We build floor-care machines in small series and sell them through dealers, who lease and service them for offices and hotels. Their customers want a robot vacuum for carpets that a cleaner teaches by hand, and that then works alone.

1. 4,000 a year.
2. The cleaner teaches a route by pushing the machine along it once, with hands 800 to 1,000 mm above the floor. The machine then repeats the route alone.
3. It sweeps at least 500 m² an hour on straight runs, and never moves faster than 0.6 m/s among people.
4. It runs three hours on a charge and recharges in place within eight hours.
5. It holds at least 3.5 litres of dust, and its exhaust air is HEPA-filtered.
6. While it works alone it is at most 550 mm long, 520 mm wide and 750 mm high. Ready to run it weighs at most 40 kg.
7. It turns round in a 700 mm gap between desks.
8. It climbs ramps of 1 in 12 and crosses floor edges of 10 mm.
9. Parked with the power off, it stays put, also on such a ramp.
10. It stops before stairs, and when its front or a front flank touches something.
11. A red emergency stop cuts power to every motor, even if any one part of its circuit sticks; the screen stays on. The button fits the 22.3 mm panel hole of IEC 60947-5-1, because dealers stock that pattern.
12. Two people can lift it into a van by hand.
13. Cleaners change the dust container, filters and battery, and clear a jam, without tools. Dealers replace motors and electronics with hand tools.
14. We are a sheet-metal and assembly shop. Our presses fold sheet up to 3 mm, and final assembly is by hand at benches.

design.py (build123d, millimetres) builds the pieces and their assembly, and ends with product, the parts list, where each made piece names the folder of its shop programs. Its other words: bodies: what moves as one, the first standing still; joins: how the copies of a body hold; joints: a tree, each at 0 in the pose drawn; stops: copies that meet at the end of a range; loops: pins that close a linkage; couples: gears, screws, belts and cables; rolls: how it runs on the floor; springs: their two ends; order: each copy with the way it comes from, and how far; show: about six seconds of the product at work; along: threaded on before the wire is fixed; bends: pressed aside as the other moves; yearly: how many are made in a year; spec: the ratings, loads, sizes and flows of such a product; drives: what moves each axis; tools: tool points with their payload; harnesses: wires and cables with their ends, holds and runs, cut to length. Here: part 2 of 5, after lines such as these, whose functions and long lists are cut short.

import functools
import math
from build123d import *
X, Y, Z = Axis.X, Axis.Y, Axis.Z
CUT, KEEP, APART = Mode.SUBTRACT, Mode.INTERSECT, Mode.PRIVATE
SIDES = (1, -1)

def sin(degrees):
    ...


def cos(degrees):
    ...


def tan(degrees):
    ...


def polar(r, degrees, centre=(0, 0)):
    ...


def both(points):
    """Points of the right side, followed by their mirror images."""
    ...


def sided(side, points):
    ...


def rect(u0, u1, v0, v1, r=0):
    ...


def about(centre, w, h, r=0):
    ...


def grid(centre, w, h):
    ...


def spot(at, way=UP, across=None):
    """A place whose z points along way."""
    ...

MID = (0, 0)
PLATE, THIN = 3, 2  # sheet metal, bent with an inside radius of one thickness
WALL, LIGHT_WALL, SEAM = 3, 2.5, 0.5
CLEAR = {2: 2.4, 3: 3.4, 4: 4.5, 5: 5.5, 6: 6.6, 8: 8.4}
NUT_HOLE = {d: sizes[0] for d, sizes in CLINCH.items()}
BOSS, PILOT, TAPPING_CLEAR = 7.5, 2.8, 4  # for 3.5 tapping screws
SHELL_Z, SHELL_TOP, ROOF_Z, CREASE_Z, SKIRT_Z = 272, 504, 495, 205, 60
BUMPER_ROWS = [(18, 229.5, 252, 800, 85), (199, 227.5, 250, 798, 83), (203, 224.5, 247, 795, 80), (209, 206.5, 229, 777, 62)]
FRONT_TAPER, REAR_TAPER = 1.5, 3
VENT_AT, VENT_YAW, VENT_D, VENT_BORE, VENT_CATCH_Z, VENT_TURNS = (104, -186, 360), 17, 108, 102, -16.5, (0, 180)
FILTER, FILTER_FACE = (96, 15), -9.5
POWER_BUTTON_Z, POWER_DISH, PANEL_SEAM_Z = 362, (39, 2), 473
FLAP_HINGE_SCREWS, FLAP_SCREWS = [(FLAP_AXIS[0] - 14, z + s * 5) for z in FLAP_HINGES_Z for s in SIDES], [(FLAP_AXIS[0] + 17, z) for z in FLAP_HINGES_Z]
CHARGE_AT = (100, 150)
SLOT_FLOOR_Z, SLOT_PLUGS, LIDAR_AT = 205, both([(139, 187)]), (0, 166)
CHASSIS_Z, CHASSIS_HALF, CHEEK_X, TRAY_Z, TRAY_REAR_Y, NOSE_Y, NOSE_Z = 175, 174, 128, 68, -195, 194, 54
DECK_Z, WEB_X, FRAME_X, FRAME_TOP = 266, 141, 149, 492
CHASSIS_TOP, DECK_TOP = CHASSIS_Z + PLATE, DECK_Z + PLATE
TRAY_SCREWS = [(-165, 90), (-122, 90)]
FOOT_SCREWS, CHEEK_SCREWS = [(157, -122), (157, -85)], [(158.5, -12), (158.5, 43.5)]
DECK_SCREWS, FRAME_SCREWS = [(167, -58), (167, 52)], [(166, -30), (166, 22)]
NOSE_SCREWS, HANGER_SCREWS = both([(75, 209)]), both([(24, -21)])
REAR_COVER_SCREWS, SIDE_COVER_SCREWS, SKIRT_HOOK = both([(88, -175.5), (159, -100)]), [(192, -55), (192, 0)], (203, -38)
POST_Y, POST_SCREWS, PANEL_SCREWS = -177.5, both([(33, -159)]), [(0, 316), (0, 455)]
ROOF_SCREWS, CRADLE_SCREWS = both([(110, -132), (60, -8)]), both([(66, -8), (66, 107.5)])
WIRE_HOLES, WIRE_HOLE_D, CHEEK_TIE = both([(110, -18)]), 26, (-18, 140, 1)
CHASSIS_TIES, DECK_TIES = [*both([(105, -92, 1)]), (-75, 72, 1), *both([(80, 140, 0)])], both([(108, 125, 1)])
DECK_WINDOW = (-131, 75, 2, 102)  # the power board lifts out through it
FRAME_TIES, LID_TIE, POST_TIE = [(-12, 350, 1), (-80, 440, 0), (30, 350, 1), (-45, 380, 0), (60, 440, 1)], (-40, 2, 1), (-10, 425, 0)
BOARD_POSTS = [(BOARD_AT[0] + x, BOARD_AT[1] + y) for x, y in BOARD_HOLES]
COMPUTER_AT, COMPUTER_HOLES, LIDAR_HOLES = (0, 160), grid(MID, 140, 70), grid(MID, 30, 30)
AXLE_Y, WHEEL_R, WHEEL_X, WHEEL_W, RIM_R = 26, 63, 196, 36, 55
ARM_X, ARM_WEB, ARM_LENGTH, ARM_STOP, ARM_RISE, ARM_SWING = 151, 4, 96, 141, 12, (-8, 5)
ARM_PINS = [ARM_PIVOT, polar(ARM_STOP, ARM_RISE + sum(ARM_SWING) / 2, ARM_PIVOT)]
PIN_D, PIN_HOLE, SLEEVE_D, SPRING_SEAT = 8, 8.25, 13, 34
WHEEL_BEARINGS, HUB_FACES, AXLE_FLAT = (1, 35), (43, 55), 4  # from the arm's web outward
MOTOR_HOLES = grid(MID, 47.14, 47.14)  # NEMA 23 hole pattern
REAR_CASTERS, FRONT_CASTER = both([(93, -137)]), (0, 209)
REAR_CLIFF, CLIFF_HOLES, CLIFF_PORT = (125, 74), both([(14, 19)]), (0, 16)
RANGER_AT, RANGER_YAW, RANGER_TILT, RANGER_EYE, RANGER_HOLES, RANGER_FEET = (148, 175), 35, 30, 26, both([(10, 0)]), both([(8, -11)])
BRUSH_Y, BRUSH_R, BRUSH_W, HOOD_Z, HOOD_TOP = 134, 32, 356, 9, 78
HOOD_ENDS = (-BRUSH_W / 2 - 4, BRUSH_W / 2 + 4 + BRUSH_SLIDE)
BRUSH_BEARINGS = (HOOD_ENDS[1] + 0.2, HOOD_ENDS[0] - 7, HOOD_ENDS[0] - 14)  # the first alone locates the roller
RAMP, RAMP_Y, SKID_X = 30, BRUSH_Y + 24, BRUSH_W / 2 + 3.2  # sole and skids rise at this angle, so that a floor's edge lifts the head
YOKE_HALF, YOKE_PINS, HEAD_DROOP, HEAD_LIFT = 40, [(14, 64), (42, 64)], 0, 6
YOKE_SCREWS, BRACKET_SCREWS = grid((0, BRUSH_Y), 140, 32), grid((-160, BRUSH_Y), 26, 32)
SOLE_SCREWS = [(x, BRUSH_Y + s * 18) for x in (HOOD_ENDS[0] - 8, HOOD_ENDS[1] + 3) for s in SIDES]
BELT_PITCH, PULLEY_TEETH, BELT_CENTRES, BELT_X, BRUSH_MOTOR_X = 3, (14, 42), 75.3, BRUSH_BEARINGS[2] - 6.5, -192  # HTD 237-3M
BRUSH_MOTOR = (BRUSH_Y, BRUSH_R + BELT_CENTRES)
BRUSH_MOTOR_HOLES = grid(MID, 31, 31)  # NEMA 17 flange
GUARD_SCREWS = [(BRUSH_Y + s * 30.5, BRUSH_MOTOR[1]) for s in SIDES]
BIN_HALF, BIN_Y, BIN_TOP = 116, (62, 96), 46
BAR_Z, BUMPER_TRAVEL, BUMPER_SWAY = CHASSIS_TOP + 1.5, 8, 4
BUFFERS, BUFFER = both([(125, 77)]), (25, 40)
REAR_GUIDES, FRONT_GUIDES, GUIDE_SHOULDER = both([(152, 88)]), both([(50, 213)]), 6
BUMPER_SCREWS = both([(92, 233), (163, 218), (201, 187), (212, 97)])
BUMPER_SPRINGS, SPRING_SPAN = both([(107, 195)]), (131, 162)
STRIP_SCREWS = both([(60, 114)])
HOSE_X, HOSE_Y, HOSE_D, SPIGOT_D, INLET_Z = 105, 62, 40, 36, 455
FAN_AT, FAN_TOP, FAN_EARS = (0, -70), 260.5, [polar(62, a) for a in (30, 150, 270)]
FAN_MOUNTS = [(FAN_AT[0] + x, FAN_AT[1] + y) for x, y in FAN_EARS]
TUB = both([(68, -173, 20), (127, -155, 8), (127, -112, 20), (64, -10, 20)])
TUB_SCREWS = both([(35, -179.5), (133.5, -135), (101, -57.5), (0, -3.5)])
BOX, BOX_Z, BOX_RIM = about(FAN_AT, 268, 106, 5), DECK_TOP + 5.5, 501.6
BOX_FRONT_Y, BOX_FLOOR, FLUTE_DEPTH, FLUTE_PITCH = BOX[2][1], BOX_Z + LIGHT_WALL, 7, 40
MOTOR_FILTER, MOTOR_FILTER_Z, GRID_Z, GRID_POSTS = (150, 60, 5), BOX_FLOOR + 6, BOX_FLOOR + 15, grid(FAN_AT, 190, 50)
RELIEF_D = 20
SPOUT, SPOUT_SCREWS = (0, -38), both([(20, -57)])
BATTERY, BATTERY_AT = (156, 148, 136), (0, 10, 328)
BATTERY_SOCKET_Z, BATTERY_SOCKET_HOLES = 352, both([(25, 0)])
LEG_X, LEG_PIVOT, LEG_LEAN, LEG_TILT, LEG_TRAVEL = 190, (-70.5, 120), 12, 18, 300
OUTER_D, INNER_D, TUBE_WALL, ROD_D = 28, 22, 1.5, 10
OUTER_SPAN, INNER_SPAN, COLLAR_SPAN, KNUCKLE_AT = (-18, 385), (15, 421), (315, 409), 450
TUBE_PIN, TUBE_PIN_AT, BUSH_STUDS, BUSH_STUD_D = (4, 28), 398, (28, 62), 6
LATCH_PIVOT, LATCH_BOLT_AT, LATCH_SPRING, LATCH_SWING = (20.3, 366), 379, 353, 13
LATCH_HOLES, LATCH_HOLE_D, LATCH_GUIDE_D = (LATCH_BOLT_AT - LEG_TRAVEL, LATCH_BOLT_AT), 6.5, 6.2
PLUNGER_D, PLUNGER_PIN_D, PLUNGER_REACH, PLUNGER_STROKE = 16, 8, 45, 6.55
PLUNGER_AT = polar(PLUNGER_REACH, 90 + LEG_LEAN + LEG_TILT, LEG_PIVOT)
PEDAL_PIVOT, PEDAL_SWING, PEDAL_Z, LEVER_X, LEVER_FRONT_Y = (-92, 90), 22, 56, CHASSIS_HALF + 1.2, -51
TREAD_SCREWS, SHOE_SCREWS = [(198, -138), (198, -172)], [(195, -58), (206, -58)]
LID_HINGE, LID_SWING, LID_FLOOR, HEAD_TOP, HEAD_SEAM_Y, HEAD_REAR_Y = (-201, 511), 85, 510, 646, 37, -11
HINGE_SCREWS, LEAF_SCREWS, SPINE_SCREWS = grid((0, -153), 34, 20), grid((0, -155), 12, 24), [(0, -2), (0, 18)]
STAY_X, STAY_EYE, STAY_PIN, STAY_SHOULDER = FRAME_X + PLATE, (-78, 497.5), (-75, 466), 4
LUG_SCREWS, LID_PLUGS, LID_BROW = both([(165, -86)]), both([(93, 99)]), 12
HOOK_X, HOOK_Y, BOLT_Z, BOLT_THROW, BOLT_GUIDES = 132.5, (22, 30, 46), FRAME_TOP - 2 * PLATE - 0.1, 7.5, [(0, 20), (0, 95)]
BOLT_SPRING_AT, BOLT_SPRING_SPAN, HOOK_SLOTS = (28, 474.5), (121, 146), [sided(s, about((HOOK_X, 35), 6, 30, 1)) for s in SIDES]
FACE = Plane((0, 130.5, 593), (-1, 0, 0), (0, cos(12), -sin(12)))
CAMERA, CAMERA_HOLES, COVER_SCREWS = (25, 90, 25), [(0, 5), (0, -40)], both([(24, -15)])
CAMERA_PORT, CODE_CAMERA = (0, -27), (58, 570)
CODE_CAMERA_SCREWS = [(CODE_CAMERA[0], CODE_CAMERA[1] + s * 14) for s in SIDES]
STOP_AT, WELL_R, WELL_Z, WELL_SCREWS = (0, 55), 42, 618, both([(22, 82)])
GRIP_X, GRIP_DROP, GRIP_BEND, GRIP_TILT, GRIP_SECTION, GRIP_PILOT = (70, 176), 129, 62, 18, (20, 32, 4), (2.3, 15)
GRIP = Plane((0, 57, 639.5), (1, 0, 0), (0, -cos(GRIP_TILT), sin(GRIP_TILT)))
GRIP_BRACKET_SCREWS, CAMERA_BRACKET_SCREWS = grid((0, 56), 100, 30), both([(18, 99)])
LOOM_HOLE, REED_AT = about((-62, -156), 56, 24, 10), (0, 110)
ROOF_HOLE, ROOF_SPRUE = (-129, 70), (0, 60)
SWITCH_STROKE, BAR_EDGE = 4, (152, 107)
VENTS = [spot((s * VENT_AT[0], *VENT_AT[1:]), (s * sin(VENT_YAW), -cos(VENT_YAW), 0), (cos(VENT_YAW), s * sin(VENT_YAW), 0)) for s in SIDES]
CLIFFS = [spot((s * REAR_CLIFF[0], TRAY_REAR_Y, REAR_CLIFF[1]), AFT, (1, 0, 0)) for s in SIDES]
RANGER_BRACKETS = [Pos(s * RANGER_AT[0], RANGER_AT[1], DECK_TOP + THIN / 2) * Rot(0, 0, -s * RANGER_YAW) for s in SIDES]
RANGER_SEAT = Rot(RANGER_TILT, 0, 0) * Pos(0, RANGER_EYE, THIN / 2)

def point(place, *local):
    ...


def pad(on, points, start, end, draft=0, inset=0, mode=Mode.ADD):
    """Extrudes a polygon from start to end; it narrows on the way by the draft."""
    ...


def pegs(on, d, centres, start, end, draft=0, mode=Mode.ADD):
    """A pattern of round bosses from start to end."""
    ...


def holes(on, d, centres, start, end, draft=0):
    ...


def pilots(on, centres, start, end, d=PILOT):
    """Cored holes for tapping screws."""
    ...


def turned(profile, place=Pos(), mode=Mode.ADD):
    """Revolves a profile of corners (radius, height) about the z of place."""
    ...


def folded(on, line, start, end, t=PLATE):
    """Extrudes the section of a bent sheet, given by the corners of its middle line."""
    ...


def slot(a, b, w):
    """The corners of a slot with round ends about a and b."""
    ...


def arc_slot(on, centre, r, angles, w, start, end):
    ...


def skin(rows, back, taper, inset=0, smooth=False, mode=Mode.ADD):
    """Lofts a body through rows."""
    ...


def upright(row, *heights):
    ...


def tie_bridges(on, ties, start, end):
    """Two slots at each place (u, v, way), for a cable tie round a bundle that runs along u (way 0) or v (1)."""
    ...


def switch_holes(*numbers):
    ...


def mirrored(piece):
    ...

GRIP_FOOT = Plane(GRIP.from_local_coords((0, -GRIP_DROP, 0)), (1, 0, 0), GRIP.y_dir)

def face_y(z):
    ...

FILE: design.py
# ---------------------------------------------------------------- frame

def make_chassis():
    wall, top = CHASSIS_HALF - PLATE / 2, CHASSIS_Z + PLATE / 2
    with BuildPart() as part:
        folded(Y, both([(wall, 31), (wall, top)]), -184, 84)
        pad(Z, both([(164, 80), (164, 198, 10), (142, 220, 10), (82, 220, 10), (72, 224, 10)]), CHASSIS_Z, CHASSIS_TOP)
        pad(X, [(-190, 20), (-72, 20), (-80, 38), (-80, 74, 5), (-190, 74)], -180, 180, mode=CUT)
        pad(X, [(-68, 20), (90, 20), (90, 51), (-40, 51, 10)], -180, 180, mode=CUT)
        pad(X, about((AXLE_Y, 50), 42, 84, 20), -180, 180, mode=CUT)
        for d, centres in ((PIN_HOLE, ARM_PINS), (ROD_D + 0.25, [LEG_PIVOT]), (CLEAR[5], TRAY_SCREWS), (CLEAR[6], [PEDAL_PIVOT]), (PLUNGER_D + 0.2, [PLUNGER_AT])):
            holes(X, d, centres, -180, 180)
        lidar = [(LIDAR_AT[0] + x, LIDAR_AT[1] + y) for x, y in LIDAR_HOLES]
        for d, centres in ((NUT_HOLE[5], both(FOOT_SCREWS) + NOSE_SCREWS + HANGER_SCREWS), (CLEAR[5], both(CHEEK_SCREWS)), (CLEAR[6], REAR_GUIDES + FRONT_GUIDES), (CLEAR[3], lidar),
                           (3, SLOT_PLUGS + STRIP_SCREWS), (2, switch_holes(2, 3)), (4.2, BOARD_POSTS), (WIRE_HOLE_D, WIRE_HOLES), (CLEAR[5], both([(ARM_X, AXLE_Y)]))):
            holes(Z, d, centres, CHASSIS_Z, CHASSIS_TOP)
        pad(Z, slot((HOSE_X - 1, HOSE_Y), (HOSE_X - 1, HOSE_Y + 14), HOSE_D + 6), CHASSIS_Z, CHASSIS_TOP, mode=CUT)
        pad(Z, rect(-80, 80, -165, -45, 15), CHASSIS_Z, CHASSIS_TOP, mode=CUT)
        tie_bridges(Z, CHASSIS_TIES, CHASSIS_Z, CHASSIS_TOP)
    return part.part


def make_caster_tray():
    wall, floor, rear = CHASSIS_HALF - 1.5 * PLATE, TRAY_Z + PLATE / 2, TRAY_REAR_Y + PLATE / 2
    with BuildPart() as part:
        folded(Y, [(-wall, 104), (-wall, floor), (wall, floor), (wall, 104)], -178, -82)
        folded(X, [(-82, floor), (rear, floor), (rear, 200)], -150, 150)
        pad(Y, [(-160, 104), (22, 104, 8), (22, 210), (-160, 210)], -200, -185, mode=CUT)
        pad(Z, rect(-55, 55, -168, -108, 15), TRAY_Z, TRAY_Z + PLATE, mode=CUT)
        holes(X, NUT_HOLE[5], TRAY_SCREWS, -180, 180)
        holes(X, NUT_HOLE[6], [PEDAL_PIVOT], -180, 180)
        holes(Z, CLEAR[8], REAR_CASTERS, TRAY_Z, TRAY_Z + PLATE)
        holes(Y, 3, [point(place, *h, 0)[::2] for place in CLIFFS for h in CLIFF_HOLES] + FLAP_HINGE_SCREWS, -200, -185)
        holes(Y, 13, [point(place, *CLIFF_PORT, 0)[::2] for place in CLIFFS], -200, -185)
        holes(Y, 16.2, [CHARGE_AT], -200, -185)
    return part.part


def make_nose_bracket():
    web, top, foot = NOSE_Y - PLATE / 2, CHASSIS_Z - PLATE / 2, NOSE_Z + PLATE / 2
    with BuildPart() as part:
        folded(X, [(222, top), (web, top), (web, 63)], -138, 138)
        folded(X, [(web, 80), (web, foot), (238.5, foot)], -50, 50)  # its edge backs the bumper's skirt
        holes(Z, CLEAR[5], NOSE_SCREWS, 170, 176)
        holes(Z, NUT_HOLE[6], FRONT_GUIDES, 170, 176)
        holes(Z, CLEAR[8], [FRONT_CASTER], NOSE_Z, NOSE_Z + PLATE)
        holes(Y, CLEAR[6], BUFFERS, 190, 195)
        pad(Y, rect(-45, 45, 95, 150, 12), 190, 195, mode=CUT)
    return part.part


def make_ranger_bracket():
    with BuildPart() as part:
        folded(X, [(-17, 0), MID, polar(RANGER_EYE + 10, RANGER_TILT)], -14, 14, THIN)
        holes(Plane(RANGER_SEAT), 9, [MID], 0, -THIN)
        holes(Plane(RANGER_SEAT), 3, RANGER_HOLES, 0, -THIN)
        holes(Z, CLEAR[3], RANGER_FEET, -THIN, THIN)
    return part.part


def cheek(side):
    """The inner wall of a wheel's bay."""
    web, top = CHEEK_X + PLATE / 2, CHASSIS_Z - PLATE / 2
    with BuildPart() as part:
        folded(Y, sided(side, [(web, 30), (web, top), (167, top)]), -80, 98)
        pad(X, [(-90, 43), (-52, 100, 10), (-52, 180), (-90, 180)], -170, 170, mode=CUT)
        pad(X, [(AXLE_Y, 51), (AXLE_Y, 20), (110, 20), (110, 160), (98, 160), (82, 130), (82, 51)], -140, 140, mode=CUT)
        pad(X, about((AXLE_Y, 40), 60, 118, 29), -140, 140, mode=CUT)
        holes(X, PIN_HOLE, ARM_PINS, -140, 140)
        tie_bridges(X, [CHEEK_TIE], -140, 140)
        holes(X, 2, [p[1:] for p in switch_holes(SIDES.index(side))], -140, 140)
        holes(Z, NUT_HOLE[5], sided(side, CHEEK_SCREWS), 170, 176)
        holes(Z, NUT_HOLE[6], sided(side, REAR_GUIDES[:1]), 170, 176)
        holes(Z, 3, [(side * ARM_X, AXLE_Y)], 170, 176)
    return part.part


def make_right_cheek():
    return cheek(1)


def make_left_cheek():
    return cheek(-1)


def side_frame(side):
    """Carries the deck. The notch in its foot stops the handle's leg at both ends of its tilt."""
    foot, top = CHASSIS_TOP + PLATE / 2, DECK_Z - PLATE / 2
    front, rear = (LEG_PIVOT[0] - (z - LEG_PIVOT[1]) * tan(a) + s * OUTER_D / 2 / cos(a) for z, a, s in ((CHASSIS_TOP, LEG_LEAN, 1), (CHASSIS_TOP + PLATE, LEG_LEAN + LEG_TILT, -1)))
    with BuildPart() as part:
        folded(Y, sided(side, [(213, foot), (WEB_X + PLATE / 2, foot), (WEB_X + PLATE / 2, top), (176, top)]), -138, 60)
        pad(X, [(-150, 198), (-138, 198), (-70, 252, 5), (-70, 280), (-150, 280)], -220, 220, mode=CUT)
        pad(Z, sided(side, rect(167, 230, -26, 80, 5)), CHASSIS_TOP, 190, mode=CUT)
        pad(Z, sided(side, rect(173, 230, rear, front, 4)), CHASSIS_TOP, 190, mode=CUT)
        pad(Z, sided(side, about(SKIRT_HOOK, 8.8, 4, 0.5)), CHASSIS_TOP, 190, mode=CUT)
        holes(Z, CLEAR[5], sided(side, FOOT_SCREWS + CHEEK_SCREWS), CHASSIS_TOP, 190)
        holes(Z, 8, sided(side, CHEEK_SCREWS), 255, DECK_Z)
        holes(Z, NUT_HOLE[5], sided(side, DECK_SCREWS + FRAME_SCREWS), 255, DECK_Z)
    return part.part


def make_right_frame():
    return side_frame(1)


def make_left_frame():
    return side_frame(-1)


def on_deck(place, points):
    """Where points (across, outward) of a vent's housing lie on the deck."""
    return [(*point(place, p[0], 0, p[1])[:2], *p[2:]) for p in points]


def make_deck():
    computer = [(COMPUTER_AT[0] + x, COMPUTER_AT[1] + y) for x, y in COMPUTER_HOLES]
    with BuildPart() as part:
        pad(Z, both([(0, -208, 440), (168, -166, 44), (168, -70, 3), (198.5, -70, 5), (196, 203, 62), (0, 237, 600)]), DECK_Z, DECK_TOP)
        holes(Z, 5.2, FAN_MOUNTS, DECK_Z, DECK_TOP)
        holes(Z, 64, [LIDAR_AT], DECK_Z, DECK_TOP)  # the lidar lifts out here
        holes(Z, 3, REAR_COVER_SCREWS + both(SIDE_COVER_SCREWS) + TUB_SCREWS + CRADLE_SCREWS + POST_SCREWS + computer + [p for v in VENTS for p in on_deck(v, SPOUT_SCREWS)], DECK_Z, DECK_TOP)
        holes(Z, CLEAR[5], both(DECK_SCREWS + FRAME_SCREWS), DECK_Z, DECK_TOP)
        holes(Z, HOSE_D + 4, [FAN_AT, (HOSE_X, HOSE_Y)], DECK_Z, DECK_TOP)
        for place in VENTS:
            pad(Z, on_deck(place, about(SPOUT, 50, 18, 2)), DECK_Z, DECK_TOP, mode=CUT)
        pad(Z, rect(*DECK_WINDOW, 8), DECK_Z, DECK_TOP, mode=CUT)
        for place in RANGER_BRACKETS:
            pad(Plane(place), both([(8, 20, 4), (14, 70)]), 0, -2 * PLATE, mode=CUT)
            holes(Plane(place), 3, RANGER_FEET, 0, -2 * PLATE)
        tie_bridges(Z, DECK_TIES, DECK_Z, DECK_TOP)
    return part.part


def make_upper_frame():
    foot, top, leg = DECK_TOP + PLATE / 2, FRAME_TOP - PLATE / 2, FRAME_X + PLATE / 2
    tab = BOLT_SPRING_SPAN[0] - PLATE / 2
    with BuildPart() as part:
        folded(Y, both([(177, foot), (leg, foot), (leg, top)]), -145, 115)
        pad(Z, both([(30, -187, 8), (104, -176, 8), (140, -145), (140, -140)]), FRAME_TOP - PLATE, FRAME_TOP)
        pad(X, [(-160, 260), (-45, 260), (-45, 300, 10), (-110, 420, 20), (-145, 450), (-160, 450)], -190, 190, mode=CUT)
        pad(X, [(130, 260), (38, 260), (38, 300, 10), (115, 450), (130, 450)], -190, 190, mode=CUT)
        pad(Z, BOX, 485, FRAME_TOP, inset=-0.5, mode=CUT)
        pad(Z, LOOM_HOLE, 485, FRAME_TOP, inset=-2, mode=CUT)
        holes(Z, 20, [ROOF_HOLE], 485, FRAME_TOP)
        holes(Z, NUT_HOLE[4], ROOF_SCREWS, 485, FRAME_TOP)
        holes(Z, 4, BOLT_GUIDES, 485, FRAME_TOP)
        for side, outline in zip(SIDES, HOOK_SLOTS):
            pad(Z, outline, 485, FRAME_TOP, mode=CUT)
            folded(X, [(105, top), (tab, top), (tab, BATTERY_AT[2] + BATTERY[2] + 1)], side * 16, side * 66)  # keeps the battery down on its latch
        holes(Y, 3, [BOLT_SPRING_AT], 110, 130)
        holes(Z, CLEAR[4], HINGE_SCREWS, 485, FRAME_TOP)
        holes(X, 5.2, [STAY_PIN], -160, 160)
        holes(Z, CLEAR[5], both(FRAME_SCREWS), DECK_TOP, 280)
        tie_bridges(X, FRAME_TIES, -160, -140)
    return part.part


def make_rear_post():
    web, foot, top = POST_Y + PLATE / 2, DECK_TOP + PLATE / 2, FRAME_TOP - 1.5 * PLATE
    with BuildPart() as part:
        folded(X, [(-151, foot), (web, foot), (web, top), (-134, top)], -26, 26)
        pad(Z, rect(-40, 40, -167, -151, 4), DECK_TOP, DECK_TOP + PLATE)
        holes(Y, TAPPING_CLEAR + 0.2, PANEL_SCREWS, -180, -170)
        holes(Y, 26, [(0, POWER_BUTTON_Z)], -180, -170)
        holes(Z, CLEAR[3], POST_SCREWS, DECK_TOP, 280)
        tie_bridges(Y, [POST_TIE], -180, -170)
        holes(Z, NUT_HOLE[4], HINGE_SCREWS, 480, FRAME_TOP)
    return part.part


def make_battery_cradle():
    """Stands on four legs over the power board, and comes out through the door."""
    wall, floor, foot = BATTERY[0] / 2 + 2, BATTERY_AT[2] - PLATE / 2, DECK_TOP + PLATE / 2
    rear, under = BATTERY_AT[1] - 8 + PLATE / 2, BATTERY_AT[2] - PLATE
    with BuildPart() as part:
        folded(Y, both([(wall, 360), (wall, floor)]), 14, 90)
        folded(X, [(20, floor), (rear, floor), (rear, 374)], -34, 34)
        pad(Z, both([(73, 8), (73, 120), (55, 166, 5)]), under, BATTERY_AT[2])
        for x, y in CRADLE_SCREWS:
            side = math.copysign(1, x)
            pad(Z, sided(side, rect(38, 73, min(y, 10), max(y, 10))), under, BATTERY_AT[2])
            folded(Y, sided(side, [(38, floor), (wall, floor), (wall, foot), (58, foot)]), y - 7, y + 7)
        holes(Z, CLEAR[3], CRADLE_SCREWS, DECK_TOP, 280)
        holes(Z, 6.5, CRADLE_SCREWS, under, BATTERY_AT[2])
        pad(Y, about((0, BATTERY_SOCKET_Z), 37, 17, 1), -5, 10, mode=CUT)
        holes(Y, NUT_HOLE[3], [(x, BATTERY_SOCKET_Z) for x, _ in BATTERY_SOCKET_HOLES], -5, 10)
        pad(Z, rect(-17, 17, 134, 150.4, 1), 320, 330, mode=CUT)  # the battery's latch drops in here
    return part.part


def guide_window(x, y):
    """A V that opens forward. A blow on the bumper's flank slides it along the V and so aft, off the switches; the springs centre it again."""
    r = PIN_D / 2 + 0.02
    return [(x + u, y + v, r) for u, v in both([(0, -r / sin(45)), (BUMPER_SWAY + r, BUMPER_SWAY - r * tan(22.5)), (BUMPER_SWAY + r, BUMPER_TRAVEL + r)])]


def make_bumper_bar():
    face, middle = SPRING_SPAN[1] + PLATE / 2, BAR_Z + PLATE / 2
    with BuildPart() as part:
        pad(Z, both([(20, 206, 4), (30, 202, 4), (50, 202, 4), (96, 190, 4), (96, 171), (120, 171), (120, 205, 4), (158, 205, 8), (172, 170, 10), (172, BAR_EDGE[1], 8),
                     (137, BAR_EDGE[1], 5), (137, 74, 5), (176, 74, 5), (186, 64, 5), (235, 64), (235, 260)]), BAR_Z, BAR_Z + PLATE)
        skin(upright(BUMPER_ROWS[1][1:], 170, 190), 20, FRONT_TAPER, WALL + 0.4, mode=KEEP)  # its edge backs the bumper's wall
        for side in SIDES:
            folded(X, [(180, middle), (face, middle), (face, 202)], side * 96, side * 120)
        holes(Y, 3, BUMPER_SPRINGS, 160, 170)
        for guide in REAR_GUIDES + FRONT_GUIDES:
            pad(Z, guide_window(*guide), BAR_Z, BAR_Z + PLATE, mode=CUT)
        for x, y in NOSE_SCREWS:
            pad(Z, about((x, y + BUMPER_TRAVEL / 2), 10 + 2 * BUMPER_SWAY, 10 + BUMPER_TRAVEL, 5), BAR_Z, BAR_Z + PLATE, mode=CUT)
        holes(Z, TAPPING_CLEAR + 0.2, BUMPER_SCREWS, BAR_Z, BAR_Z + PLATE)
    return part.part


def make_spring_strip():
    face, middle = SPRING_SPAN[0] - PLATE / 2, CHASSIS_TOP + PLATE / 2
    with BuildPart() as part:
        pad(Z, both([(120, 106, 3), (120, 122)]), CHASSIS_TOP, CHASSIS_TOP + PLATE)
        for side in SIDES:
            folded(X, [(115, middle), (face, middle), (face, 202)], side * 96, side * 120)
        holes(Y, 3, BUMPER_SPRINGS, 120, 135)
        holes(Z, CLEAR[3], STRIP_SCREWS, CHASSIS_TOP, 185)
    return part.part


def make_pedal_lever():
    plate, flange = LEVER_X + PLATE / 2, PEDAL_Z - PLATE / 2
    stop_r = PEDAL_PIVOT[0] - TRAY_SCREWS[1][0]
    with BuildPart() as part:
        folded(Y, [(plate, 110), (plate, flange), (212, flange)], -180, LEVER_FRONT_Y)
        pad(X, [(-190, 78), (-150, 78, 6), (-134, 110, 8), (-110, 110, 8), (-82, 99, 8), (-74, 76, 8), (-45, 76), (-45, 120), (-190, 120)], 170, 185, mode=CUT)
        pad(Z, [(215, -163), (215, -185), (200, -185)], 50, 60, mode=CUT)
        holes(X, PIN_HOLE, [PEDAL_PIVOT], 170, 185)
        arc_slot(X, PEDAL_PIVOT, stop_r, (180.5 - PEDAL_SWING, 179.5), 9.05, 170, 185)
        holes(Z, TAPPING_CLEAR + 0.2, TREAD_SCREWS + SHOE_SCREWS, 50, 60)
    return part.part


def make_left_lever():
    return mirrored(make_pedal_lever())


def make_grip_bracket():
    wall, floor = GRIP_X[0] - THIN / 2, LID_FLOOR + THIN / 2
    with BuildPart() as part:
        folded(Y, both([(wall, HEAD_TOP - 1), (wall, floor)]), 32, 80, THIN)
        holes(X, CLEAR[3], [(GRIP.origin.Y, GRIP.origin.Z)], -80, 80)
        holes(X, 11, [CODE_CAMERA], -80, 0)
        holes(X, 2, CODE_CAMERA_SCREWS, -80, 0)
        holes(Z, NUT_HOLE[4], GRIP_BRACKET_SCREWS, 505, 515)
    return part.part


def make_lid_spine():
    """Spreads the hinge's torque along the lid's floor."""
    with BuildPart() as part:
        pad(Z, both([(24, -178, 4), (24, -120, 20), (14, -70, 20), (10, 26, 4)]), 0, PLATE)
        holes(Z, CLEAR[4], LEAF_SCREWS, 0, PLATE)
        holes(Z, 3, SPINE_SCREWS, 0, PLATE)
    return part.part


def make_lid_strap():
    under, (tip, throat, back), (_, outer) = LID_FLOOR - WALL, HOOK_Y, GRIP_X
    middle, catch = under - PLATE / 2, BOLT_Z - 0.15
    _, seat_y, seat_z = GRIP_FOOT.offset(-WALL - PLATE / 2).origin
    knee = (seat_y + (seat_z - middle) / tan(GRIP_TILT), middle)
    with BuildPart() as part:
        pad(Z, both([(62, 33, 5), (75, 52, 5), (HOOK_X + 8, 52, 5), (HOOK_X + 8, tip), (outer - 14, tip, 3), (outer - 14, 42, 1.5), (outer - 10, 42, 1.5), (outer - 10, 40), (outer + 10, 40),
                     (outer + 10, 68, 10), (162, 93, 10)]), under - PLATE, under)
        for side in SIDES:
            folded(X, [(45, middle), knee, polar(32, 180 - GRIP_TILT, knee)], side * (outer - 10), side * (outer + 10))
            folded(Y, sided(side, [(HOOK_X + 15, middle), (HOOK_X, middle), (HOOK_X, catch - 16)]), tip, back)
        pad(X, [(0, catch), (throat, catch, 1), (throat, catch + 6, 1), (tip, catch + 13), (0, catch + 13)], -140, 140, mode=CUT)
        pad(X, [(0, catch - 3), (tip, catch - 3), (throat, catch - 16), (throat, catch - 20), (0, catch - 20)], -140, 140, mode=CUT)  # the ramps that push the bolt back
        holes(Z, CLEAR[4], GRIP_BRACKET_SCREWS, under - PLATE, under)
        holes(GRIP_FOOT, CLEAR[4], both([(outer, 0)]), -WALL, -WALL - PLATE)
    return part.part


def make_lid_bolt():
    """Its cross bar lies over the noses of both hooks; a finger pushes it back by the tab behind the door."""
    middle, tab, edge = BOLT_Z + PLATE / 2, BOLT_SPRING_SPAN[1] + PLATE / 2, HOOK_Y[0] + BOLT_THROW - 1
    with BuildPart() as part:
        pad(Z, both([(HOOK_X + 10, 10, 3), (HOOK_X + 10, edge, 2), (30, edge, 10), (10, edge + 20, 10), (10, 136)]), BOLT_Z, BOLT_Z + PLATE)
        folded(X, [(130, middle), (tab, middle), (tab, 468)], -10, BOLT_SPRING_AT[0] + 8)
        for x, y in BOLT_GUIDES:
            pad(Z, slot((x, y + 0.1), (x, y + BOLT_THROW - 0.1), 5.2), BOLT_Z, BOLT_Z + PLATE, mode=CUT)
        holes(Y, 4, [BOLT_SPRING_AT], 140, 155)
    return part.part


def make_stay_lug():
    """About the stay's eye, z outward. It has a hole on each side of the eye, so that it serves both stays."""
    rise, reach = LID_FLOOR - WALL - STAY_EYE[1], LUG_SCREWS[0][0] - STAY_X - STAY_SHOULDER
    with BuildPart() as part:
        folded(Y, [(-6, THIN / 2), (rise - THIN / 2, THIN / 2), (rise - THIN / 2, reach + 7)], -15, 15, THIN)
        holes(Z, 5.2, [MID], 0, THIN)
        holes(X, NUT_HOLE[4], both([(LUG_SCREWS[0][1] - STAY_EYE[0], reach)]), rise - THIN, rise)
    return part.part


def stay_span(opened):
    """From the lid's eye to the frame's pin, with the lid opened by an angle."""
    eye = (Vector(STAY_EYE) - Vector(LID_HINGE)).rotate(Z, opened) + Vector(LID_HINGE)
    return (eye - Vector(STAY_PIN)).length


def make_lid_stay():
    shut, opened = stay_span(0), stay_span(LID_SWING)
    with BuildPart() as part:
        pad(Z, slot(MID, (opened + 1, 0), 15), 0, PLATE)
        holes(Z, 6.2, [MID], 0, PLATE)
        pad(Z, slot((shut - 3, 0), (opened - 0.25, 0), 6.5), 0, PLATE, mode=CUT)
    return part.part


CAMERA_SEAT = -CAMERA[2] - THIN


def make_camera_bracket():
    foot, top = LID_FLOOR + THIN / 2, WELL_Z - THIN / 2
    back = (CAMERA_SEAT + THIN / 2) / FACE.z_dir.Y
    with BuildPart() as part:
        folded(X, [(107, foot), (face_y(foot) + back, foot), (face_y(top) + back, top), (74, top)], -32, 32, THIN)
        holes(FACE, CLEAR[3], CAMERA_HOLES, CAMERA_SEAT, -CAMERA[2])
        holes(FACE, TAPPING_CLEAR + 0.2, COVER_SCREWS, CAMERA_SEAT, -CAMERA[2])
        pad(FACE, about(CAMERA_PORT, 18, 13, 2), CAMERA_SEAT, -CAMERA[2], mode=CUT)
        holes(Z, NUT_HOLE[4], CAMERA_BRACKET_SCREWS, 505, 515)
        holes(Z, NUT_HOLE[4], WELL_SCREWS, WELL_Z - 3, WELL_Z)
    return part.part


# ---------------------------------------------------------------- wheel modules, round the axle

BEARING_SEAT_D, BEARING_SEATS = 27.98, [(-ARM_WEB / 2, WHEEL_BEARINGS[0] + 8), (WHEEL_BEARINGS[1] + 8, WHEEL_BEARINGS[1] - 0.1)]  # 28 N7, for bearings 6001
ARM_BAY, ARM_BORE, ARM_WAIST = (CHASSIS_HALF - CHEEK_X) / 2 - PLATE - 0.3, 8.1, WHEEL_BEARINGS[0] + 8.7


def make_swing_arm(drilled=True):
    """Alike above and below, so that one die serves both sides"""
    web, seat, r = ARM_WEB / 2, SPRING_SEAT, BEARING_SEAT_D / 2
    top = WHEEL_BEARINGS[1] + 8
    saddle = [(*point(Rot(0, 0, -ARM_RISE), u, v, 0)[:2], radius) for u, v, radius in both([(-20, seat, 8), (-10.8, seat, 0), (-10.4, seat + 10, 2)])]
    half = [(-ARM_LENGTH - 10, 11, 10), *saddle, (ARM_STOP - ARM_LENGTH + 12, 29, 10)]
    with BuildPart() as part:
        pad(Z, half + [(p[0], -p[1], *p[2:]) for p in half[::-1]], -web, web, draft=2.5)
        turned([(0, 0), (18.4, 0), (18.4, web), (17.2, web + 1.2), (16.6, top), (0, top)])
        turned([(0, -ARM_BAY), (7, -ARM_BAY), (7.4, -web), (7.4, web), (7, ARM_BAY), (0, ARM_BAY)], Pos(-ARM_LENGTH, 0))
        for side in SIDES:
            pad(Plane.XY.rotated((0, 0, -side * ARM_RISE)), about((0, side * (seat - 2)), 24, 3.6), web, 14, draft=1.5)
        with BuildPart():
            pad(Z, rect(-ARM_LENGTH + 5, -14, -2, 2), web, 24, draft=1.5)
            pad(Y, [(-ARM_LENGTH, 14), (-12, 18), (-12, 30), (-ARM_LENGTH, 30)], -5, 5, mode=CUT)
        turned([(0, -web), (14.4, -web), (13.7, 0.7 - web), (13.1, ARM_WAIST - 0.3), (12.6, ARM_WAIST), (13.7, top - 0.7), (14.4, top), (0, top)], mode=CUT)
        turned([(0, -ARM_BAY), (3.85, -ARM_BAY), (3.05, 0), (3.85, ARM_BAY), (0, ARM_BAY)], Pos(-ARM_LENGTH, 0), CUT)
        pad(Z, slot(*(polar(ARM_STOP + 0.3, s * ((ARM_SWING[1] - ARM_SWING[0]) / 2 - 0.2), (-ARM_LENGTH, 0)) for s in SIDES), SLEEVE_D + 1), -web, web, draft=-5, mode=CUT)
        if drilled:
            for mouth, floor in BEARING_SEATS:
                turned([(0, mouth), (r, mouth), (r, floor), (13.7, floor), (0, floor + math.copysign(13.7 * tan(31), floor - mouth))], mode=CUT)
            holes(Z, ARM_BORE, [(-ARM_LENGTH, 0)], -ARM_BAY, ARM_BAY)
            holes(Z, CLEAR[4], MOTOR_HOLES, web, -web)
    return part.part


AXLE_PROFILE = [(0, -18), (4.4, -18), (4.98, -17.4), (4.98, -1), (7.5, -1), (7.5, WHEEL_BEARINGS[0]), (6, WHEEL_BEARINGS[0]),
                (6, HUB_FACES[1] - 0.9), (5.4, HUB_FACES[1] - 0.3), (0, HUB_FACES[1] - 0.3)]
AXLE_FLATS, AXLE_TAP = [(-18, -3), (HUB_FACES[0] - 0.5, HUB_FACES[1])], (12, 15)


def make_axle():
    end = AXLE_PROFILE[-1][1]
    with BuildPart() as part:
        turned(AXLE_PROFILE)
        for span in AXLE_FLATS:
            pad(Z, rect(AXLE_FLAT, 8, -6, 6), *span, mode=CUT)
        pad(Z, rect(-8, -AXLE_FLAT, -6, 6), *AXLE_FLATS[1], mode=CUT)
        holes(Z, 4, [MID], end, end - AXLE_TAP[0])
        holes(Z, 3.3, [MID], end, end - AXLE_TAP[1])
    return part.part


def ring(outside, inside, start, end):
    with BuildPart() as part:
        turned(rect(inside / 2, outside / 2, start, end))
    return part.part


SPACER = (16, 12.2, WHEEL_BEARINGS[1] - WHEEL_BEARINGS[0] - 8)


def make_bearing_spacer():
    return ring(*SPACER[:2], 0, SPACER[2])


def pin_profile(grip):
    """A headed pivot pin with the groove for a DIN 6799 clip."""
    r = PIN_D / 2
    return [(0, 2), (6, 2, 0.5), (6, 0), (r, 0), (r, -grip), (3.5, -grip), (3.5, -grip - 0.95), (r, -grip - 0.95), (r, -grip - 2.5), (r - 0.5, -grip - 3.3), (0, -grip - 3.3)]


ARM_PIN_GRIP, YOKE_PIN_GRIP = CHASSIS_HALF - CHEEK_X + 0.3, 2 * (YOKE_HALF + 0.5 + PLATE) + 0.3


def make_arm_pin():
    with BuildPart() as part:
        turned(pin_profile(ARM_PIN_GRIP))
    return part.part


def make_yoke_pin():
    with BuildPart() as part:
        turned(pin_profile(YOKE_PIN_GRIP))
    return part.part


def make_spring_peg():
    with BuildPart() as part:
        turned([(1.7, 0), (11, 0), (10.4, 16, 1), (8.2, 16), (8, WALL, 1), (1.7, WALL)])
    return part.part


WHEEL_FACES = (WHEEL_X - WHEEL_W / 2 - ARM_X, WHEEL_X + WHEEL_W / 2 - ARM_X)


def flatted_hole(d, flat, start, end, sides=(1,)):
    with BuildPart(mode=APART) as room:
        pegs(Z, d, [MID], start, end)
        for side in sides:
            pad(Z, sided(side, rect(flat, d, -d, d)), start, end, mode=CUT)
    add(room.part, mode=CUT)


def make_wheel():
    inner, outer = WHEEL_FACES
    web = HUB_FACES[0] + 3
    with BuildPart() as part:
        turned([(0, HUB_FACES[0]), (8.3, HUB_FACES[0]), (8.4, web), (18.6, web), (18.8, inner + 6), (21, inner + 6), (21.2, web), (51.7, web), (52, inner), (RIM_R - 0.25, inner), (RIM_R, web),
                (RIM_R - 0.25, outer), (52.4, outer), (51.86, outer - 1), (51.6, web + WALL), (8.4, web + WALL), (8.3, HUB_FACES[1]), (0, HUB_FACES[1])])
        for turn in range(0, 360, 60):
            pad(Plane.XY.rotated((0, 0, turn)), rect(7.5, 52, -1, 1), web + 2, HUB_FACES[1], draft=1)
        flatted_hole(12.12, AXLE_FLAT + 0.06, *HUB_FACES, SIDES)
    return part.part


def make_tyre():
    inner, outer = WHEEL_FACES
    with BuildPart() as part:
        turned([(RIM_R - 0.25, inner), (WHEEL_R - 0.4, inner, 3), (WHEEL_R, HUB_FACES[0] + 3), (WHEEL_R - 0.4, outer, 3), (RIM_R - 0.25, outer), (RIM_R, HUB_FACES[0] + 3)])
        grooves = [polar(WHEEL_R + 0.3, a + 6) for a in range(0, 360, 12)]
        holes(Z, 5.5, grooves, inner, inner + 13, 2)
        holes(Z, 5.5, grooves, outer, outer - 13, 2)
    return part.part


def make_hub_cap():
    with BuildPart() as part:
        turned([(0, 0.6), (11, 0.6), (14, 2.2), (44, 1), (46, 1.6), (51, 1.6, 0.8), (51.55, -0.9), (51.6, -2.4), (50.23, -2.4), (50.17, -6), (48.4, -6), (48.2, -0.9), (44, -1.2), (14.5, 0), (11.5, -1.6), (0, -1.6)])
    return part.part


# ---------------------------------------------------------------- brush head

def hood_section(inset=0):
    r = BRUSH_R + 5.5 - inset
    return [(BRUSH_Y - r - 0.6, HOOD_Z - bool(inset)), (BRUSH_Y + r + 0.6, HOOD_Z - bool(inset)), (BRUSH_Y + r - 0.4, BRUSH_R + r, r - 1), (BRUSH_Y - r + 0.4, BRUSH_R + r, r - 1)]


def hood_body(wall):
    """The roller's chamber, the canopy over the debris tray and the suction spigot."""
    left, right = HOOD_ENDS
    with BuildPart(mode=APART) as body:
        pad(X, hood_section(wall), left - 1, right + 1)
        pad(Z, rect(left, right, BRUSH_Y - 60, BRUSH_Y + 60), 0, 80, 0.55, wall, KEEP)
        pad(Z, rect(-BIN_HALF - 8, BIN_HALF + 8, BIN_Y[0] - 3.5, BRUSH_Y, 5), HOOD_Z - bool(wall), BIN_TOP + LIGHT_WALL - wall, 0.6, wall)
        pegs(Z, SPIGOT_D + 0.9 - 1.6 * wall, [(HOSE_X, BRUSH_Y)], 50, 96 + bool(wall), 0.55)
    return body.part


def arch(r, z0=HOOD_Z):
    """A U that opens downward from the roller's axis."""
    return [(BRUSH_Y - r - 0.3, z0), (BRUSH_Y + r + 0.3, z0), (BRUSH_Y + r, BRUSH_R), (BRUSH_Y + r, BRUSH_R + r, r), (BRUSH_Y - r, BRUSH_R + r, r), (BRUSH_Y - r, BRUSH_R)]


def ramp_z(y, z=HOOD_Z):
    return z + (y - RAMP_Y) * tan(RAMP)


def under_ramp(z=HOOD_Z, mode=CUT):
    return pad(X, [(RAMP_Y, z), (RAMP_Y + 60, z), (RAMP_Y + 60, ramp_z(RAMP_Y + 60, z))], -260, 260, mode=mode)


def drive_seat(mode=CUT):
    """For the two bearings of the drive stub."""
    return turned([(0, -3), (8.45, -3), (8.5, 0), (11, 0), (11.15, 15), (0, 15)], spot((HOOD_ENDS[0], BRUSH_Y, BRUSH_R), (-1, 0, 0)), mode)


BIN_MIDDLE, BIN_CATCH_Z = sum(BIN_Y) / 2, BIN_TOP + 13
BIN_HOOKS = [about((s * (BIN_HALF - 1.3), BIN_MIDDLE), 3.2, 15) for s in SIDES]

def make_brush_hood():
    left, right = HOOD_ENDS
    with BuildPart() as part:
        add(hood_body(0))
        pegs(Z, BOSS, YOKE_SCREWS + BRACKET_SCREWS, HOOD_TOP, 60, -0.6)
        for x, y in YOKE_SCREWS:  # ribs carry a blow at the head's end into the yoke
            pad(Z, about((x, y), 2, 34), HOOD_TOP - 0.5, 46, draft=-0.6)
            pad(Z, about((x, y), 22, 2), HOOD_TOP - 0.5, 60, draft=-0.6)
        pegs(Z, 8.4, SOLE_SCREWS, HOOD_Z, HOOD_Z + 10, 0.6)
        for x, _ in SOLE_SCREWS[::2]:
            pad(Z, about((x, BRUSH_Y), 3, 34), HOOD_Z, HOOD_Z + 9, draft=0.6)
        pad(X, arch(13.5), right - 2, right + 7)
        pad(X, arch(13.5), left + 2, BRUSH_BEARINGS[2])
        for hook in BIN_HOOKS:
            pad(Z, hook, BIN_TOP, BIN_CATCH_Z, draft=1, inset=-2.2)
        add(hood_body(LIGHT_WALL), mode=CUT)
        under_ramp()
        for hook in BIN_HOOKS:
            pad(Z, hook, BIN_CATCH_Z, BIN_TOP - 1, draft=-1, mode=CUT)
        pad(X, arch(11.02), right, right + 8, mode=CUT)
        pad(X, arch(8.5), 0, right + 8, mode=CUT)
        with BuildPart(mode=CUT):
            pad(Z, rect(left - 12, left, BRUSH_Y - 11.5, BRUSH_Y + 11.5, 1), HOOD_Z, BRUSH_R - 8.5, draft=1)
            holes(X, 27, [(BRUSH_Y, BRUSH_R)], left + 1, left - 14)
        drive_seat()
        pilots(Z, YOKE_SCREWS + BRACKET_SCREWS, HOOD_TOP, 66)
        pilots(Z, SOLE_SCREWS, HOOD_Z, HOOD_Z + 8, 3.93)
    return part.part


def make_sole_plate():
    right, under, front, toe = HOOD_ENDS[1], HOOD_Z - WALL, BRUSH_Y + 38, RAMP_Y + 22
    with BuildPart() as part:
        pad(Z, rect(HOOD_ENDS[0] - 12, right + 10, BRUSH_Y - 38, front, 6), HOOD_Z + 10, under)
        pad(Z, about((BELT_X + 8, BRUSH_Y), 33, 46, 3), HOOD_Z, under)  # shuts the belt's guard from below
        section = [(BRUSH_Y - 38, HOOD_Z), (BRUSH_Y - 38, HOOD_Z - 1.7), (BRUSH_Y - 35, under), (RAMP_Y + 1, under), (front, ramp_z(front - 1, under)), (front, ramp_z(front)), (RAMP_Y, HOOD_Z)]
        pad(X, section, -230, 230, mode=KEEP)
        pad(Z, rect(-BRUSH_W / 2 - 0.5, BRUSH_W / 2 + 0.5, BRUSH_Y - 24.5, RAMP_Y - 0.5, 2), HOOD_Z, under, draft=-3, mode=CUT)
        skid = [(BRUSH_Y - 33, under + 1), (BRUSH_Y - 22, 1, 10), (RAMP_Y, 1, 10), (toe, ramp_z(toe, 1)), (toe, ramp_z(front), 1), (front, ramp_z(front)), (RAMP_Y, under + 1)]
        for side in SIDES:
            pad(X, skid, side * (SKID_X - 2), side * (SKID_X + 2))
        for y in (-7, 7):  # saddles under the roller's bearing
            pad(Z, rect(right + 0.4, right + 9, BRUSH_Y + y - 1.4, BRUSH_Y + y + 1.4), HOOD_Z, BRUSH_R - 7, draft=0.6)
        holes(X, 22, [(BRUSH_Y, BRUSH_R)], right, right + 8)
        pad(Z, rect(right + 7.3, right + 10, BRUSH_Y - 10, BRUSH_Y + 10), HOOD_Z, BRUSH_R - 6.8, draft=0.6)  # keeps the roller on its hexagon
        holes(Z, CLEAR[3] + 0.2, SOLE_SCREWS[2:], under, HOOD_Z)
        for x, y in SOLE_SCREWS[:2]:
            pad(Z, slot((x - 1, y), (x + 1, y), CLEAR[3] + 0.2), under, HOOD_Z, mode=CUT)
    return part.part


BIN = rect(-BIN_HALF, BIN_HALF, BIN_Y[0], BIN_Y[1] - 0.5, 4)


def bin_mouth(mode=CUT):
    return pad(Y, both([(BIN_HALF - 8, 22, 3), (BIN_HALF - 6, 90)]), BIN_Y[1] - 8, 140, mode=mode)


def finger_pockets(wall, mode):
    return [pad(Z, about((side * 17, BIN_MIDDLE - 2), 22, 19, 6), HOOD_Z - 1, HOOD_Z + 15 + wall, draft=2, inset=-wall, mode=mode) for side in SIDES]


def bin_arms(top, mode):
    return pad(Z, about((0, BIN_MIDDLE), 2 * BIN_HALF + 10, 14), BIN_TOP - 2, top, draft=0.6, mode=mode)


def make_debris_tray():
    """Pinched by its two pockets and pulled down: the barbs of its arms have ramps both ways."""
    x, z = BIN_HALF + 0.2, BIN_CATCH_Z
    with BuildPart() as part:
        pad(Z, BIN, BIN_TOP - 0.1, HOOD_Z - 1, draft=0.6)
        pad(Z, BIN, BIN_TOP, HOOD_Z + 1, draft=0.6, inset=2, mode=CUT)
        bin_mouth()
        finger_pockets(2, Mode.ADD)
        finger_pockets(0, CUT)
        with BuildPart():
            for side in SIDES:
                pad(Y, sided(side, [(x - 1.9, BIN_TOP - 1), (x - 0.2, BIN_TOP - 1), (x, z - 0.1), (x + 0.8, z + 0.7), (x + 0.8, z + 1.2), (x - 0.6, z + 4.5), (x - 1.5, z + 4.5)]), BIN_MIDDLE - 7, BIN_MIDDLE + 7)
            bin_arms(z + 5, KEEP)
    return part.part


def make_brush_yoke():
    leg, web = YOKE_HALF - THIN / 2, HOOD_TOP + THIN / 2
    reach = YOKE_PINS[1][0] - YOKE_PINS[0][0]
    with BuildPart() as part:
        folded(Y, both([(leg, 52), (leg, web)]), 3, 100, THIN)
        pad(Z, both([(33, 90), (33, BRUSH_Y - 24, 5), (78, BRUSH_Y - 24, 5), (78, BRUSH_Y + 24, 5)]), HOOD_TOP, HOOD_TOP + THIN)
        holes(X, PIN_HOLE, YOKE_PINS[:1], -50, 50)
        arc_slot(X, YOKE_PINS[0], reach, (0.4 - HEAD_LIFT, HEAD_DROOP - 0.4), PIN_D + 0.4, -50, 50)
        holes(Z, TAPPING_CLEAR + 0.2, YOKE_SCREWS, HOOD_TOP, HOOD_TOP + THIN)
    return part.part


def make_yoke_hanger():
    leg, top = YOKE_HALF + 0.5 + PLATE / 2, CHASSIS_Z - PLATE / 2
    with BuildPart() as part:
        folded(Z, both([(leg, 53), (leg, -4.5)]), 53, 100)
        folded(X, [(-4.5, 90), (-4.5, top), (-30, top)], -34, 34)
        holes(X, PIN_HOLE, YOKE_PINS, -50, 50)
        holes(Z, CLEAR[5], HANGER_SCREWS, 170, 176)
    return part.part


def make_motor_bracket():
    face, foot = BRUSH_MOTOR_X - THIN / 2, HOOD_TOP + THIN / 2
    with BuildPart() as part:
        folded(Y, [(-138, foot), (face, foot), (face, BRUSH_MOTOR[1] + 25)], BRUSH_Y - 25, BRUSH_Y + 25, THIN)
        pad(X, about(BRUSH_MOTOR, 73, 18, 4), BRUSH_MOTOR_X - THIN, BRUSH_MOTOR_X)
        for (y, z), w in [(MID, 23), *((h, CLEAR[3]) for h in BRUSH_MOTOR_HOLES)]:  # slots, to tension the belt
            pad(X, slot(*((BRUSH_MOTOR[0] + y, BRUSH_MOTOR[1] + z + s) for s in SIDES), w), -195, -185, mode=CUT)
        holes(X, CLEAR[3], GUARD_SCREWS, -195, -185)
        holes(Z, TAPPING_CLEAR + 0.2, BRACKET_SCREWS, HOOD_TOP, HOOD_TOP + THIN)
    return part.part


GUARD_TOP, GUARD_DEPTH = (29.5, BELT_CENTRES + 28, 22), 17


def guard_room(mode=CUT):
    """Open below, where the sole plate shuts it."""
    return pad(Z, both([(24, -30), GUARD_TOP]), 0, GUARD_DEPTH - 2, draft=1, inset=2, mode=mode)


def make_belt_guard():
    screws = [(y - BRUSH_Y, z - BRUSH_R) for y, z in GUARD_SCREWS]
    with BuildPart() as part:
        pad(Z, both([(24.3, HOOD_Z + 0.5 - BRUSH_R), GUARD_TOP]), 0, GUARD_DEPTH, draft=1)
        pegs(Z, 6.5, screws, 0, 10, 1)
        guard_room()
        pilots(Z, screws, 0, 8.3, 2.3)
    return part.part


SHAFT_AF, SHAFT_SEAT, STRIP_W, STRIP_R, CORE_R = 10, 7.97, 4, 8.5, 17
DRIVE_STUB, IDLER_STUB, STUB_LEAD = (HOOD_ENDS[1] - BRUSH_W / 2 - 1, HOOD_ENDS[0] - BELT_X + 5.5), (50, 7.5), (4, 2)  # lengths of hexagon and seat; radius and length of the lead-in
CORE_SECTION = [point(Rot(0, 0, turn), x, y, 0)[:2] for turn in range(0, 360, 90) for x, y in
                ((7, -4.3), (CORE_R, -4.3), (CORE_R, -STRIP_W / 2), (STRIP_R, -STRIP_W / 2), (STRIP_R, STRIP_W / 2), (CORE_R, STRIP_W / 2), (CORE_R, 4.3), (7, 4.3))]


def hexagon(af):
    return [polar(af / math.sqrt(3), a) for a in range(0, 360, 60)]


def make_roller_core():
    with BuildPart() as part:
        pad(Z, CORE_SECTION, -BRUSH_W / 2, BRUSH_W / 2)
        pad(Z, hexagon(SHAFT_AF + 0.2), -BRUSH_W / 2, BRUSH_W / 2, mode=CUT)
    return part.part


def stub(grip, seat):
    """A hexagon for the roller's core, and a seat for bearings 608."""
    r, (tip, lead) = SHAFT_SEAT / 2, STUB_LEAD
    with BuildPart() as part:
        pad(Z, hexagon(SHAFT_AF), -grip, seat)
        turned([(0, -grip), (tip, -grip), (tip + lead, lead - grip), (tip + lead, 0), (r, 0), (r, seat - 0.5), (r - 0.5, seat), (0, seat)], mode=KEEP)
    return part.part


def make_roller_shaft():
    return stub(*IDLER_STUB)


def make_drive_stub():
    return stub(*DRIVE_STUB)


# ---------------------------------------------------------------- air path

FAN_LEAD_X, TUB_REBATE = -35, 1.4


def lead_notch(mode=CUT):
    return pad(Y, [(FAN_LEAD_X + x, *rest) for x, *rest in both([(4, DECK_Z - 8, 3), (4.5, DECK_Z + 1)])], -16, 6, mode=mode)


def make_fan_tub():
    floor = CHASSIS_TOP + 6
    with BuildPart() as part:
        pad(Z, TUB, DECK_Z, floor, draft=1)
        pad(Z, TUB, DECK_Z, DECK_Z - WALL, draft=1, inset=-11.5)
        pad(Z, TUB, DECK_Z, floor + LIGHT_WALL, draft=1, inset=LIGHT_WALL, mode=CUT)
        pad(Z, TUB, DECK_Z, DECK_Z - TUB_REBATE, draft=2, inset=-2.8, mode=CUT)
        holes(Z, CLEAR[3] + 0.2, TUB_SCREWS, DECK_Z, DECK_Z - WALL)
        holes(Z, CLEAR[3], both(REAR_COVER_SCREWS[:1] + CRADLE_SCREWS[:1]), DECK_Z, DECK_Z - 1, 2)
        lead_notch()
    return part.part


def fluted_wall(y, inward, count):
    return [(inward * ((k - (count - 1) / 2) * FLUTE_PITCH + x), y + inward * depth, 4) for k in range(count) for x, depth in both([(-13, 0), (-6, FLUTE_DEPTH)])]


# The flutes stiffen the long walls against the suction, and let the air down past the bag.
FLUTED_BOX = [BOX[0], *fluted_wall(BOX[0][1], 1, 6), *BOX[1:3], *fluted_wall(BOX_FRONT_Y, -1, 4), BOX[3]]
INLET, RELIEF = (spot((s * HOSE_X, BOX_FRONT_Y - (FRAME_TOP - INLET_Z) * tan(0.6), INLET_Z), (0, cos(0.6), -sin(0.6)), (-1, 0, 0)) for s in SIDES)


def box_ports(mode=CUT):
    return [pegs(Y, d, [(place.position.X, INLET_Z)], BOX_FRONT_Y - 5, 40, mode=mode) for place, d in ((INLET, SPIGOT_D + 0.5), (RELIEF, RELIEF_D))]


def make_bag_box():
    length, width, thick = MOTOR_FILTER
    with BuildPart() as part:
        pad(Z, FLUTED_BOX, FRAME_TOP, BOX_Z, draft=0.6)
        pad(Z, about(FAN_AT, 280, 134, 8), ROOF_Z, FRAME_TOP, draft=1)
        pad(Z, BOX, ROOF_Z, BOX_RIM, draft=1)
        pad(Z, BOX, BOX_RIM, ROOF_Z, draft=1, inset=LIGHT_WALL, mode=CUT)
        pad(Z, FLUTED_BOX, ROOF_Z, BOX_FLOOR, draft=0.6, inset=WALL - 0.04, mode=CUT)
        pad(Z, about(FAN_AT, length, width, 5), BOX_FLOOR, MOTOR_FILTER_Z + thick, draft=1, inset=-1.8)  # the motor filter's frame and ribs
        pad(Z, about(FAN_AT, length, width, 5), MOTOR_FILTER_Z + thick, BOX_FLOOR, draft=0.55, mode=CUT)
        for centre in grid(FAN_AT, 92, 20):
            pad(Z, about(centre, 48, 1.6), BOX_FLOOR, MOTOR_FILTER_Z, draft=1)
        for x, _ in both([(4, 0)]):
            pad(Z, about((x, FAN_AT[1]), 1.6, 40), BOX_FLOOR, MOTOR_FILTER_Z, draft=1)
        pegs(Z, 5, GRID_POSTS, GRID_Z, BOX_FLOOR, -0.6)
        pegs(Z, 3.06, GRID_POSTS, GRID_Z, GRID_Z + THIN)
        for x, span in both([(0, 42), (8, 38), (16, 26)]):
            pad(Z, about((x, FAN_AT[1]), 5.5, span, 2.5), BOX_Z, BOX_FLOOR, mode=CUT)
        box_ports()
        holes(Z, CLEAR[4], ROOF_SCREWS, FRAME_TOP, ROOF_Z)
    return part.part


def make_bag_grid():
    """Carries the bag clear of the motor filter, which its pegs hold down."""
    with BuildPart() as part:
        pad(Z, about(FAN_AT, 244, 74, 6), GRID_Z + THIN, GRID_Z, draft=2)
        for x, y in both([(x, FAN_AT[1] + s * 17) for x in range(8, 118, 15) for s in SIDES if x != 98]):
            pad(Z, about((x, y), 10, 27, 3), GRID_Z + THIN, GRID_Z, draft=-2, mode=CUT)
        pegs(Z, 3, both([(x, FAN_AT[1] + y) for x in (0, 30.5, 60.5) for y in (-26, -10, 10, 26)]), GRID_Z, MOTOR_FILTER_Z + MOTOR_FILTER[2], 2)
        holes(Z, 3, GRID_POSTS, GRID_Z, GRID_Z + THIN)
    return part.part


BAG_COLLAR, HOLDER_FACE, HOLDER_GAP = rect(-21.5, 21.5, -24, 44, 2), -WALL - THIN, 4  # the shut lid keeps the collar down in its rails


def holder_slot(mode=CUT):
    """The bag's collar slides down it, and its lips press the collar's foam ring on the spigot's flange."""
    half, low, _ = BAG_COLLAR[1]
    lips = HOLDER_FACE - HOLDER_GAP
    return pad(Y, both([(half + 0.3, HOLDER_FACE), (half + 0.3, lips), (half - 2.5, lips), (half - 2.5, lips - THIN)]), low, 60, mode=mode)


def make_inlet_spigot():
    r = SPIGOT_D / 2
    with BuildPart() as part:
        pad(Z, rect(-24, 24, -26.5, 24, 2), -WALL, HOLDER_FACE - HOLDER_GAP - THIN, draft=1)
        holder_slot()
        turned([(0, -WALL), (r + 0.17, -WALL), (r - 0.1, 26, 0.5), (0, 26)])
        holes(Z, SPIGOT_D - 4.2, [MID], 26, HOLDER_FACE, 0.55)
    return part.part


HOUSING_FOOT, HOUSING_STEP = DECK_TOP - VENT_AT[2], FILTER_FACE - FILTER[1] - 4.5


def spout_room(mode=CUT):
    return pad(Y, about(SPOUT, 51, 19.4, 2), HOUSING_FOOT - 30, -25, draft=0.55, mode=mode)


def make_filter_housing():
    r, step, catch = VENT_BORE / 2, HOUSING_STEP, VENT_CATCH_Z
    with BuildPart() as part:
        turned([(0, -50), (46, -50, 3), (46.5, step), (r + 0.05, step), (r - 0.1, -12.6), (r - 0.7, -12), (0, -12)])
        with BuildPart():  # two barbs; their sides are ramps, so a twist lets the cap go
            pad(Y, both([(r + 0.7, catch), (r + 0.65, catch + 1), (r - 1, catch + 4)]), -7, 7)
            pad(Z, both([(r - 1.2, -8), (r + 0.75, -2.5), (r + 0.75, 2.5), (r - 1.2, 8)]), catch, catch + 4, mode=KEEP)
        pad(Z, rect(-28, 28, HOUSING_FOOT + 1, -20), step, -50, draft=0.6)
        pad(X, [(HOUSING_FOOT, step), (HOUSING_FOOT + WALL + 0.28, step), (HOUSING_FOOT + WALL - 0.08, -63), (HOUSING_FOOT, -63)], -29.5, 29.5)
        turned([(0, -47.5), (43.6, -47.5, 1), (44, step + 2.5), (48.4, step + 2.5), (48.6, -11), (0, -11)], mode=CUT)
        spout_room()
        holes(Y, CLEAR[3], SPOUT_SCREWS, HOUSING_FOOT, HOUSING_FOOT + WALL)
    return part.part


# ---------------------------------------------------------------- handle

def make_outer_tube():
    with BuildPart() as part:
        add(ring(OUTER_D, OUTER_D - 2 * TUBE_WALL, *OUTER_SPAN))
        holes(X, ROD_D + 0.2, [MID], -20, 20)
        holes(X, PLUNGER_PIN_D + 0.2, [(0, PLUNGER_REACH)], -20, 0)
        holes(X, LATCH_GUIDE_D, [(0, LATCH_BOLT_AT)], 0, 20)
    return part.part


def make_inner_tube():
    with BuildPart() as part:
        add(ring(INNER_D, INNER_D - 2 * TUBE_WALL, *INNER_SPAN))
        holes(X, TUBE_PIN[0], [(0, TUBE_PIN_AT)], -20, 20)
        holes(X, BUSH_STUD_D, [(0, z) for z in BUSH_STUDS], -20, 20)
        holes(X, LATCH_HOLE_D, [(0, z) for z in LATCH_HOLES], 0, 20)
    return part.part


BUSH_SPAN, BUSH_R, BUSH_SEAM, BUSH_FLAT = (6, OUTER_SPAN[1] - LEG_TRAVEL), OUTER_D / 2 - TUBE_WALL - 0.15, 0.3, 0.15
FELT_SEAT, FELT_SPAN = BUSH_R - 0.35, (66, 74)


def bush_notch(mode=CUT):
    """Clears the latch's bolt."""
    return pad(X, slot((0, LATCH_HOLES[0]), (0, BUSH_SPAN[1] + 5), 7), 8, 14, draft=-1, mode=mode)


def make_slide_bush():
    """Half a bush. Its studs sit in the inner tube, its cone drives the plunger out, and its top is the pull-out stop"""
    (low, top), bore, foot = BUSH_SPAN, INNER_D / 2, INNER_SPAN[0] - 0.2
    with BuildPart() as part:
        turned([(7, low), (BUSH_R, foot - 0.5), (BUSH_R, FELT_SPAN[0] - 0.2), *((FELT_SEAT, z) for z in FELT_SPAN), (BUSH_R, FELT_SPAN[1] + 0.2), (BUSH_R, top),
                (bore, top), (bore, foot), (5.4, low)])
        pad(X, both([(BUSH_R - BUSH_FLAT, 0), (BUSH_R - BUSH_FLAT, 100)]), BUSH_SEAM, 20, draft=1, mode=KEEP)  # flats keep flash and gate off the bore
        pegs(X, BUSH_STUD_D - 0.05, [(0, z) for z in BUSH_STUDS], bore + 0.3, 8.6, 1)
        holes(X, 3, [(0, z) for z in BUSH_STUDS], 8.6, bore, 2)
        bush_notch()
    return part.part


def latch_guide(mode=CUT):
    return pegs(X, LATCH_GUIDE_D, [(0, LATCH_BOLT_AT)], 13, 20, mode=mode)
